**Background**

Data centre installers run yellow 50 x 50 mm fibre duct, open at the top, above their racks. Where a run drops into a rack they need a 90 degree down elbow. The patch cords arrive with plugs fitted, so they must be laid in rather than threaded through. The elbow is then closed against falling dust and knocks. It need not seal.

We make cable management products. We have extrusion lines, moulding presses, sheet-metal and machine shops, a toolroom and assembly benches. Outside suppliers provide resins, castings, springs, fasteners, coatings and printing.

**Goals**

- Turn the cords through 90 degrees without bending them tighter than 30 mm radius.
- Carry 150 cords permanently, each 3 mm in diameter and 8 g/m, with up to 2.5 m hanging below.
- Open and close by hand, without tools and without moving a cord, at 40 N or less.
- Stay closed against a 10 N pull at any point.
- Survive 100 openings.

**Constraints**

- Each end continues the duct's U section, 50 x 50 mm outside, and pushes into our existing snap joiner.
- The joiner has one catch for each side wall. Each catch needs a 28 x 4 mm slot, its long side across the duct's length, 4 mm from the end face and centred on the duct's depth.
- The joiner leaves the 7 mm of wall nearest the open edge clear on the outside.
- Size when closed: no more than 100 x 100 mm along the two ducts and 60 mm across.
- Mass: no more than 50 g.
- Indoor use up to 50 °C.
- Halogen-free, UL 94 V-1 or better, in the duct's yellow.
- Volume: 20,000 a year.
- Works cost: aim for €2.50 complete, including tooling spread over five years.

---

**What the cords ask of the bend**

The cords set the load: 150 × 2.5 m × 0.008 kg/m × 9.81 = 29 N, so I design for 30 N, applied for years. The level duct is open at the top. Carried round a downward bend, that open side becomes the outside of the elbow and the duct's floor becomes the inside. The cords' weight then pulls them onto a convex floor and away from whatever closes the elbow.

I could instead close the top and make one flat side removable. A flat cover is easier to mould, but the joiner's catches need both side walls, and cords would slide out sideways while they are being laid in. The outside stays open, and the cover is curved.

The floor's radius could be anything from 30 mm up to almost 42 mm before the elbow outgrows 100 mm. A larger radius is kinder to the fibre, but at 40 mm both pieces grow by 15.7 mm along the bend. With sections of about 278 and 104 mm², that adds 6 cm³, or 7 g, and takes the elbow from 45 g to 52 g. I therefore put the cable surface at 30 mm. A 3 mm cord lying on it has its centreline at 31.5 mm.

Each end gets 8 mm of straight duct. The joiner's slot starts 4 mm from the end and is 4 mm wide, so it just fits in the straight part.

**A channel that hangs by its slots**

The floor is 2 mm thick. The walls are 1.5 mm at the rim and thicken to 2.3 mm at the root through 1 degree of draft on the inside. The outside stays at 50 x 50 mm for the joiner. The inner section is about 46.2 × 48 = 2,216 mm², and the cords' 1,060 mm² fills 48% of it.

The worst floor load comes when the cords are held upstream and drape like a belt. The pressure is then 30 N / 30 mm = 1 N per mm of bend. Across a 45 mm span the moment is 1 × 45 / 8 = 5.6 N·mm per mm, and the stress is 5.6 / (2² / 6) = 8 MPa. PC-ABS yields at around 55 MPa, which leaves room for creep.

If one joiner had to hold all 30 N by its catches, each 4 mm strip between slot and end face would see 15 N over 28 mm. Taken as built in at its ends, with the wall at its thinnest there (1.7 mm), it reaches (15 × 28 / 12) / (1.7 × 4² / 6) = 8 MPa. Weld lines form behind the slots, so this strip is the place to watch.

**Closing a curved opening**

A hinge along the rim is out, because the rim is curved and a hinge needs a straight axis. A hinge at one end would swing an arch nearly 124 mm long through the space above the duct, and would add a pin. A loose cover that goes straight on along the bisector needs neither.

The simplest catch would be a hook on the cover's outer flange. The joiner leaves 7 mm of wall clear, which gives at most 7.6 mm of flange to bend. At 1.6 mm thick and 0.5 mm of travel, the strain is 3 × 1.6 × 0.5 / (2 × 7.6²) = 2.1%. I allow 1.2% for 100 openings. A 0.9 mm flange would pass, but it is the edge that takes the knocks. Metal clips would do it, but they add parts and handling against a €2.50 aim.

So the springs are four tabs moulded inside the cover, where there is depth for them. Each is 9 mm wide and 1.4 mm thick at the root, with a window that snaps over a bead inside the wall. The mean free length down to the window's lower edge is 12 mm. With a mean thickness of 1.3 mm and E of 2,400 MPa, the stiffness is 3 × 2400 × 1.65 / 12³ = 7 N/mm. The tab hangs straight down from a sloping skin, so one side is shorter and stiffer, and I work with 8 N/mm.

The bead overlaps the tab by 0.73 mm. The wall gives up to about 0.2 mm before the flange backs it, so the tab bends about 0.52 mm. The bead's ramp stands 30 degrees from the line of fitting and its back 57 degrees. At a friction of 0.3:

- Pressing on takes 4 × 8 × 0.52 × 1.06 = 18 N.
- Pulling straight off takes 4 × 8 × 0.52 × 3.42 = 57 N.

That is too much for a straight pull, so the cover is lifted by its flange at one corner first. This loads one tab before the others, which then follow at less. The corner also sets the backs' angle. At 40 degrees the last factor would be 1.52, and I estimate that a corner would hold about 9 N, or little more than 5 N at a friction of 0.2 with the overlap 0.15 mm short. I take friction from 0.2 to 0.4 and the overlap as up to 0.15 mm out either way, so a tab bends 0.37 to 0.67 mm. At 57 degrees a corner then comes free at:

- 9 × (2.51 / 1.52) × (0.37 / 0.52) = 10.6 N at the least, against the 10 N it must hold.
- 9 × (5.05 / 1.52) × (0.67 / 0.52) = 39 N at the most, against the 40 N allowed to the hand.

The strain on the mean length is 3 × 1.4 × 0.52 / (2 × 12²) = 0.8%. I estimate 0.95% on the short side.

The cover needs a definite seat. Four lugs stand on the bottoms of four notches in the rims, and the notches run along the bisector so that the lugs drop straight in. This keeps the skin 0.6 mm clear of the rims, so the arch can flex under the hand until every tab clicks. Once seated, each tab stays pressed about 0.2 mm into its bead's back, which takes out rattle. The lugs stop sliding round the bend within 0.7 mm, before a bead reaches the side of its window.

The flanges hold the walls from outside. A 3 mm deep lip inside stops them after 0.6 mm when someone squeezes the duct, and the tabs, which rest on the beads' backs, move in with them and stay hooked. Lips and tabs stay within 1.8 mm of the walls' inner faces and in the outer 14 mm of the depth. The tabs' lower corners are rounded to 3 mm, since a loosely laid cord can touch them.

**Two mouldings in one resin**

Cutting and gluing sheet would take perhaps five minutes an elbow. At €30 an hour that is the whole €2.50. At 20,000 a year, injection moulding is the clear choice. PVC is excluded by the halogen rule. I choose PC-ABS V0 in a halogen-free grade, coloured right through, so nothing is painted. The tabs thin to about 1.1 mm above their bevelled noses, so the grade's V-0 listing must hold at 1 mm.

The channel's mould opens along the bisector. The core forms the cable space. Two side slides form the outer faces, slots and notches, and two end slides form the backs of the beads. The gate sits on a small flat under one end of the floor, away from the cords. The floor's end is cut back there by up to 0.9 mm along the duct.

The cover's core forms its underside, and the polished cavity its outside. Two slides, each with a pair of pins, form the windows. These lie below the flange's edge, where the pins can reach them. The lips, lugs and tabs are 1.2 to 1.4 mm thick where they meet the skin, beside the rounded shoulder, where sink shows least.

Nothing is bought except resin and packaging. Each channel is bagged with a loose cover. On site the level duct goes up first, the channel snaps into its joiner, the drop duct's joiner snaps on from below, the cords are laid in, and the cover is pressed on until four tabs click.

**Check against the brief**

- Turn and radius: met, 90 degrees and 30 mm at the cable surface.
- Cords: 150 fit at 48% fill. The calculated stress is about 8 MPa in floor and slot strips. Creep and weld-line strength are to be tested.
- Opening and closing by hand: closing is met by calculation, at 18 N, or 4 × 8 × 0.67 × 1.27 = 27 N at the greatest overlap and friction. Opening takes about 20 N when one corner is lifted first. That lift rises to 39 N at the same extremes, barely under 40 N and on an estimate, so it isn't shown. It needs the tighter overlap called for below, and is to be tested. A straight pull takes 57 N, and a lift under one end can reach 47 N, so the corner has to come first. The cover needs a mark that says so, which isn't in the model yet. No cord has to move.
- Staying closed at 10 N: not shown, and the weakest point. A pull at one corner loads one tab first, and I estimate about 20 N at a friction of 0.3. A friction of 0.2 takes off about a quarter, and an error of 0.15 mm in the overlap shifts the force by nearly 30%; together they leave 10.6 N. A lift under one end works on two tabs at a time and still holds about 13 N then. These figures rest on my estimate of how the tabs share the load, and leave out softening at 50 °C and set in tabs that stay bent. All three must be worked out and the overlap's tolerance tightened before release; then the overlap must be gauged and the corners pulled on samples.
- 100 openings: to be tested. The mean strain supports it, but at the greatest overlap the short side reaches 0.95 × 0.67 / 0.52 = 1.22%, over my 1.2%. This too calls for the tighter overlap.
- Joiner fit: met in section and slots. The cover's lugs reach 6.3 mm down the wall, inside the 7 mm left clear.
- Size: met, 88.2 x 88.2 x 53.6 mm with the cover on.
- Mass: met, 45 g.
- 50 °C: to be tested with the cords' load and the catch.
- Halogen-free, flammability and colour: these hang on the resin grade, still to be named. Its papers must show all three, with the listing covering 1 mm.
- Dust and knocks: the cover sheds falling dust and objects. It does not seal, as the brief allows.
- Volume: met by moulding. Even at two minutes a shot, 20,000 of each piece take about 1,333 press hours a year.
- Cost: not costed. Two pieces, one resin, no springs or screws and no paint serve it. The six mould slides work against it. Resin, press time, packing and both moulds, spread over 100,000 elbows, must be added up against the €2.50 before the moulds are ordered.

design.py (build123d, millimetres) builds the pieces and their assembly, and ends with product, the parts list, where each made piece names the folder of its shop programs. Its other words: bodies: what moves as one, the first standing still; joints: a tree, each at 0 in the pose drawn; after: joints that move first; loose: taken away before the rest moves; followers: pushed along until they touch; order: each copy with the way it comes from, and how far; show: about six seconds of the product at work; limbs: a latch, tab or flap that bends as part of its piece; carries: the load of its use; yearly: how many are made in a year; spec: the ratings, loads, sizes and flows of such a product; turn: leaves its place by turning; tools: tool points with their payload.

FILE: design.py
"""Fibre raceway 90 degree down elbow: a curved channel and its snap-on cover."""
from math import hypot, radians, sqrt, tan

from build123d import *


# The bend: both pieces are built round its axis, Y, with the crown toward +Z
BEND = 90
BEND_R = 30  # cable side of the floor: the least radius for fibre
LEAD_IN = 8  # straight length at each end
DRAFT = 1

# Channel: each end is a 50 x 50 duct section and enters that duct's snap joiner
WIDTH = 50
DEPTH = 50
FLOOR = 2
WALL = 1.5  # at the rim; the draft thickens it toward the floor
RIM_LEAD = 0.7  # chamfer of the rim's inner edge
CORNER_R = 4
COVE_R = 2
FOOT = 1.5  # flat under each end of the floor; one takes the gate
GATE_RECESS = 6  # width over which the floor's end is cut back above the gate
SLOT_L = 28  # slots for the joiner's catches, at half depth
SLOT_W = 4
SLOT_STRIP = 4  # between slot and end face
NOTCH_X = 49  # crown to the nearer flank
NOTCH_W = 3
NOTCH_DEPTH = 9.5  # along that flank
CUT_R = 0.8  # corners of slots and notches

# Cover: it stands on four lugs in the notches, and holds each wall between a flange and a lip
SKIN = 1.6
FLANGE = 6  # overall depth
FLANGE_LEAD = 0.8  # chamfer of its inner edge
SHOULDER_R = 2
HEEL_R = 2  # corners of the flanges
END_LAND = 1  # breaks the outer edge of each end, and takes the gate
SIDE_PLAY = 0.2  # wall to flange
RIM_PLAY = 0.6  # rim to skin: wherever it is pressed, the arch has room to bend until the lugs land

# Lips and lugs under the cover
LIP = 3  # depth under the skin
LIP_T = 1.2
LUG_T, LUG_W = 1.1, 3.1  # at the tip
LUG_PLAY = 0.7  # to the notch's outer flank; the inner one has more, so that a pull does not wedge the arch
LUG_NOSE = 0.5
RIB_DRAFT = 0.7
ROOT_R = 0.4
EDGE_R = 0.3

# Catch: four spring tabs (8 N/mm) bend across the duct, and their windows click over beads inside the walls.
# 18 N press the cover on; about 20 N at one corner starts it off, where a straight pull would take 57 N
BEAD_X, BEAD_Z = 42, 54.7  # lower edge of the land
BEAD = 1.1
BEAD_L = 2
BEAD_LAND = 0.4
RAMP_ANGLE = 30  # both from the line of fitting
BACK_ANGLE = 57  # a corner holds 10 N at the least overlap and friction, and lifts under 40 N at the greatest
CATCH = 0.5  # a tab's travel from seated to free; seated, it is drawn 0.2 into the bead's back and holds the lugs down
TAB_W = 9
TAB_T = 1.4  # at the root
TAB_R = 3
TAB_PLAY = 0.4  # to the wall
SLIT = 2  # between tab and lip
WINDOW_W, WINDOW_H = 5, 3
BAR = 2  # below the window

COVER_Y = -78.5  # where the cover lies before it is fitted
LIFT = 66  # takes it clear over the walls

HALF = BEND / 2
UNDER_R = BEND_R - FLOOR
RIM_R = UNDER_R + DEPTH
SKIN_R = RIM_R + RIM_PLAY
TOP_R = SKIN_R + SKIN
FLANGE_R = TOP_R - FLANGE
COVER_W = WIDTH + 2 * (SIDE_PLAY + SKIN)
NOTCH_Z = sqrt(RIM_R**2 - NOTCH_X**2) - NOTCH_DEPTH
RIB_Y = WIDTH / 2 - WALL - TAB_PLAY - TAB_T  # cable side of lips and tabs, at the root
SLIT_R = SKIN_R - ROOT_R - EDGE_R - SLIT / 2  # centres of the slits' round ends
BEAD_Y = WIDTH / 2 - WALL - (RIM_R - hypot(BEAD_X, BEAD_Z)) * tan(radians(DRAFT))  # the wall's face there
SILL_Z = BEAD_Z - CATCH / tan(radians(BACK_ANGLE))  # the window's holding edge
TAB_Z = SILL_Z - BAR
END = Plane.YZ.rotated((0, HALF, 0)).offset(LEAD_IN)  # an end face: x across the duct, y along the radius
UPRIGHT = (Align.CENTER, Align.MIN)


def end_point(radius):
    """Where that radius meets the end face, as (x, z)."""
    point = END.from_local_coords((0, radius))
    return point.X, point.Z


FOOT_X = end_point(UNDER_R)[0]
FOOT_Z = end_point(UNDER_R)[1] + FOOT / 2
HEEL_Z = end_point(FLANGE_R)[1] + HEEL_R * (sqrt(2) - 1)
COVER_L = 2 * end_point(TOP_R)[0] - END_LAND
SEAT = HEEL_Z - FOOT_Z  # height of the fitted cover above where it lay


def bend_line(radius):
    """Lead-in, arc and lead-in at that radius."""
    x, z = end_point(radius)
    with BuildLine(Plane.XZ) as line:
        arc = CenterArc((0, 0), radius, 90 - HALF, BEND)
        Line((x, z), arc @ 0)
        Line(arc @ 1, (-x, z))
    return line.wire()


def four(feature):
    """A feature at all four corners."""
    return [feature, feature.mirror(Plane.XZ), feature.mirror(Plane.YZ), feature.rotate(Axis.Z, 180)]


def trough():
    """The duct's U section, carried round the bend."""
    with BuildPart() as body:
        with BuildSketch(END) as section:
            with Locations((0, UNDER_R)):
                Rectangle(WIDTH, DEPTH, align=UPRIGHT)
            with Locations((0, RIM_R)):
                Trapezoid(WIDTH - 2 * WALL, DEPTH - FLOOR, 90 - DRAFT, rotation=180, align=UPRIGHT, mode=Mode.SUBTRACT)
            fillet(section.vertices().group_by(Axis.Y)[1], COVE_R)
            fillet(section.vertices().group_by(Axis.Y)[0], CORNER_R)
            chamfer(section.vertices().group_by(Axis.Y)[-1].sort_by(Axis.X)[1:3], RIM_LEAD)
        sweep(path=bend_line(BEND_R))
        split(bisect_by=Plane.XY.offset(FOOT_Z))
        with Locations((FOOT_X + FOOT / 2, 0, FOOT_Z)):
            Box(FLOOR, GATE_RECESS, FLOOR, align=(Align.MIN, Align.CENTER, Align.MIN), mode=Mode.SUBTRACT)
    return body.part


def make_channel():
    with BuildPart() as channel:
        add(trough())

        # Joiner slots
        with BuildSketch(Plane.XZ):
            with Locations(Location(end_point(UNDER_R + DEPTH / 2), -HALF)):
                with Locations((-SLOT_STRIP - SLOT_W / 2, 0)):
                    RectangleRounded(SLOT_W, SLOT_L, CUT_R)
            mirror(about=Plane.YZ)
        extrude(amount=WIDTH, both=True, mode=Mode.SUBTRACT)

        # Notches for the cover's lugs
        with BuildSketch(Plane.XZ):
            with Locations((NOTCH_X, NOTCH_Z)):
                RectangleRounded(NOTCH_W, DEPTH, CUT_R, align=Align.MIN)
            mirror(about=Plane.YZ)
        extrude(amount=WIDTH, both=True, mode=Mode.SUBTRACT)

        # Beads for the cover's tabs: a ramp that leads in, a land, and a back that holds
        with BuildSketch(Plane.YZ.offset(BEAD_X)):
            with Locations((BEAD_Y - BEAD, BEAD_Z)):
                root = BEAD + WALL / 2  # lies in the wall
                back, ramp = root / tan(radians(BACK_ANGLE)), root / tan(radians(RAMP_ANGLE))
                Polygon((0, 0), (root, -back), (root, BEAD_LAND + ramp), (0, BEAD_LAND), align=None)
        add(four(extrude(amount=BEAD_L / 2, both=True, mode=Mode.PRIVATE)))
    return channel.part


def rib(thickness, depth):
    """A drafted rib under the skin, inside one wall, carried round the bend."""
    with BuildPart() as body:
        with BuildSketch(END) as section:
            with Locations((RIB_Y + thickness / 2, SKIN_R)):
                Trapezoid(thickness, depth, 90 - RIB_DRAFT, rotation=180, align=UPRIGHT)
                Rectangle(2 * thickness, SKIN / 4, align=UPRIGHT)  # its root lies in the skin
            fillet(section.vertices().group_by(Axis.Y)[1].sort_by(Axis.X)[1:3], ROOT_R)
            fillet(section.vertices().group_by(Axis.Y)[0], EDGE_R)
        sweep(path=bend_line(SKIN_R))
    return body.part


def lip():
    """The lip that backs one wall against a squeeze, with its two spring tabs."""
    with BuildSketch() as slits:
        for x in (BEAD_X - (TAB_W + SLIT) / 2, BEAD_X + (TAB_W + SLIT) / 2):
            with Locations((x, sqrt(SLIT_R**2 - x**2) - DEPTH / 2)):
                SlotCenterToCenter(DEPTH, SLIT, rotation=90)
        mirror(about=Plane.YZ)

    with BuildPart() as strip:
        # Tabs with their windows
        add(rib(TAB_T, SKIN_R - hypot(BEAD_X - TAB_W / 2, TAB_Z)))
        with BuildSketch(Plane.XZ) as outline:
            with Locations((BEAD_X, TAB_Z)):
                Rectangle(TAB_W + SLIT, DEPTH, align=UPRIGHT)
            add(slits.sketch, mode=Mode.SUBTRACT)
            fillet(outline.vertices().group_by(Axis.Y)[0], TAB_R)
            with Locations((BEAD_X, SILL_Z)):
                RectangleRounded(WINDOW_W, WINDOW_H, ROOT_R, align=UPRIGHT, mode=Mode.SUBTRACT)
            mirror(about=Plane.YZ)
        extrude(amount=WIDTH, both=True, mode=Mode.INTERSECT)

        # Their noses meet the rims first, and centre the cover
        with BuildSketch(Plane.YZ):
            with Locations((RIB_Y + TAB_T / 2, TAB_Z)):
                Polygon((0, 0), (TAB_T, 0), (TAB_T, TAB_T / tan(radians(RAMP_ANGLE))), align=None)
        extrude(amount=COVER_L, both=True, mode=Mode.SUBTRACT)

        # The lip runs out before the ends, and a slit frees each side of a tab
        add(split(rib(LIP_T, LIP), Plane.XY.offset(TAB_Z), mode=Mode.PRIVATE))
        extrude(Plane.XZ * slits.sketch, WIDTH, both=True, mode=Mode.SUBTRACT)
    return strip.part


def lug():
    """A blade from lip to flange, which stands on the bottom of a notch."""
    with BuildPart() as blade:
        with BuildSketch(Plane.XY.offset(NOTCH_Z)):
            with Locations((NOTCH_X + NOTCH_W - LUG_PLAY - LUG_T, RIB_Y + LIP_T / 2)):
                Rectangle(LUG_T, LUG_W, align=Align.MIN)
        extrude(amount=NOTCH_DEPTH + SKIN, taper=-RIB_DRAFT)
        Cylinder(SKIN_R + SKIN / 4, COVER_W, rotation=(90, 0, 0), mode=Mode.INTERSECT)  # its root lies in the skin
        tip = blade.faces().sort_by(Axis.Z)[0]
        chamfer(tip.edges().sort_by(Axis.X)[-1], LUG_NOSE, angle=90 - RAMP_ANGLE, reference=tip)
    return blade.part


def make_cover():
    with BuildPart() as cover:
        # Skin and flanges, carried round the bend
        with BuildSketch(END) as section:
            with Locations((0, FLANGE_R)):
                Trapezoid(COVER_W, FLANGE, 90 - DRAFT, align=UPRIGHT)
                Trapezoid(COVER_W - 2 * SKIN, FLANGE - SKIN, 90 - DRAFT, align=UPRIGHT, mode=Mode.SUBTRACT)
            fillet(section.vertices().group_by(Axis.Y)[1], ROOT_R)
            fillet(section.vertices().group_by(Axis.Y)[-1], SHOULDER_R)
            chamfer(section.vertices().group_by(Axis.Y)[0].sort_by(Axis.X)[1:3], FLANGE_LEAD)
        sweep(path=bend_line(SKIN_R))
        fillet(cover.edges().group_by(Axis.Z)[0], HEEL_R)
        Box(COVER_L, 2 * COVER_W, 3 * TOP_R, mode=Mode.INTERSECT)  # end lands

        # A lip for each wall, a lug for each notch
        back_lip = lip()
        add([back_lip, back_lip.mirror(Plane.XZ), *four(lug())])
    return cover.part


if __name__ == "__main__":
    assembly = Compound(children=[
        Location((0, 0, -FOOT_Z)) * make_channel(),  # Channel-1
        Location((0, COVER_Y, -HEEL_Z)) * make_cover(),  # Cover-1
    ])


def tab_limb(name, x, y):
    """The tab at the corner with those signs."""
    root_z = sqrt(SLIT_R**2 - (BEAD_X + TAB_W / 2)**2)
    xs = sorted(x * (BEAD_X + side * (TAB_W + SLIT) / 2) for side in (-1, 1))
    ys = sorted(y * value for value in (RIB_Y - ROOT_R, RIB_Y + TAB_T + ROOT_R))
    return {"name": name, "of": "Cover-1", "box": [[xs[0], ys[0], TAB_Z - 1], [xs[1], ys[1], root_z]],
            "at": [x * BEAD_X, COVER_Y + y * (RIB_Y + TAB_T / 2), root_z - HEEL_Z], "axis": [-y, 0, 0], "range": [0, 7]}


TABS = {"tab 1": (1, 1), "tab 2": (-1, 1), "tab 3": (-1, -1), "tab 4": (1, -1)}

product = {
    "name": "Fibre raceway 90 degree down elbow with cover, 50 x 50",
    "yearly": 20000,
    "pieces": {
        "Channel": {"folder": "channel", "material": "PC-ABS V0", "finish": "#f8cc14 plastic"},
        "Cover": {"folder": "cover", "material": "PC-ABS V0", "finish": "#f8cc14 plastic"},
    },
    "bodies": {"channel": ["Channel-1"], "cover": ["Cover-1"]},
    # No pivot or guide: this is the path of the hand that fits the cover. It is loose only
    # where it lies; at turn 180 and slide SEAT it is snapped to the channel
    "joints": [{"name": "fit", "type": "turn-slide", "on": "channel", "moves": "cover", "loose": True,
                "at": [0, COVER_Y / 2, 0], "axis": [0, 0, 1],
                "range": {"slide": [0, LIFT], "turn": [0, 180]}, "after": {"fit.slide": LIFT}}],
    # The beads push the tabs aside, and the tabs spring back under them
    "limbs": [tab_limb(name, *corner) for name, corner in TABS.items()],
    "followers": [{"joint": name, "between": [name, "Channel-1"], "toward": -1} for name in TABS],
    # The pieces are supplied apart; the cover goes on last, when the cords are in
    "order": [{"put": ["Channel-1"]}, {"put": ["Cover-1"], "from": [0, 0, 1], "travel": LIFT}],
    "show": [
        {"move": {"fit.slide": LIFT}, "seconds": 1.2},
        {"move": {"fit.turn": 180}, "seconds": 1.8},
        {"move": {"fit.slide": SEAT + NOTCH_DEPTH}, "seconds": 1},
        {"move": {"fit.slide": SEAT}, "seconds": 1},
        {"move": {"fit.slide": SEAT}, "seconds": 1},
    ],
    # 150 hanging cords. In service the channel hangs by its slots in two joiners, sold separately
    "carries": [{"on": ["Channel-1"], "newtons": 30}],
    "spec": {
        "grams": 40,
        # The cover is gripped by its flange at one corner; the pull itself cams the tabs off their beads, that one first
        "swap": {"pull": [0, 0, 1], "grip": "Cover-1", "release": "tab 1", "tools": False},
    },
}
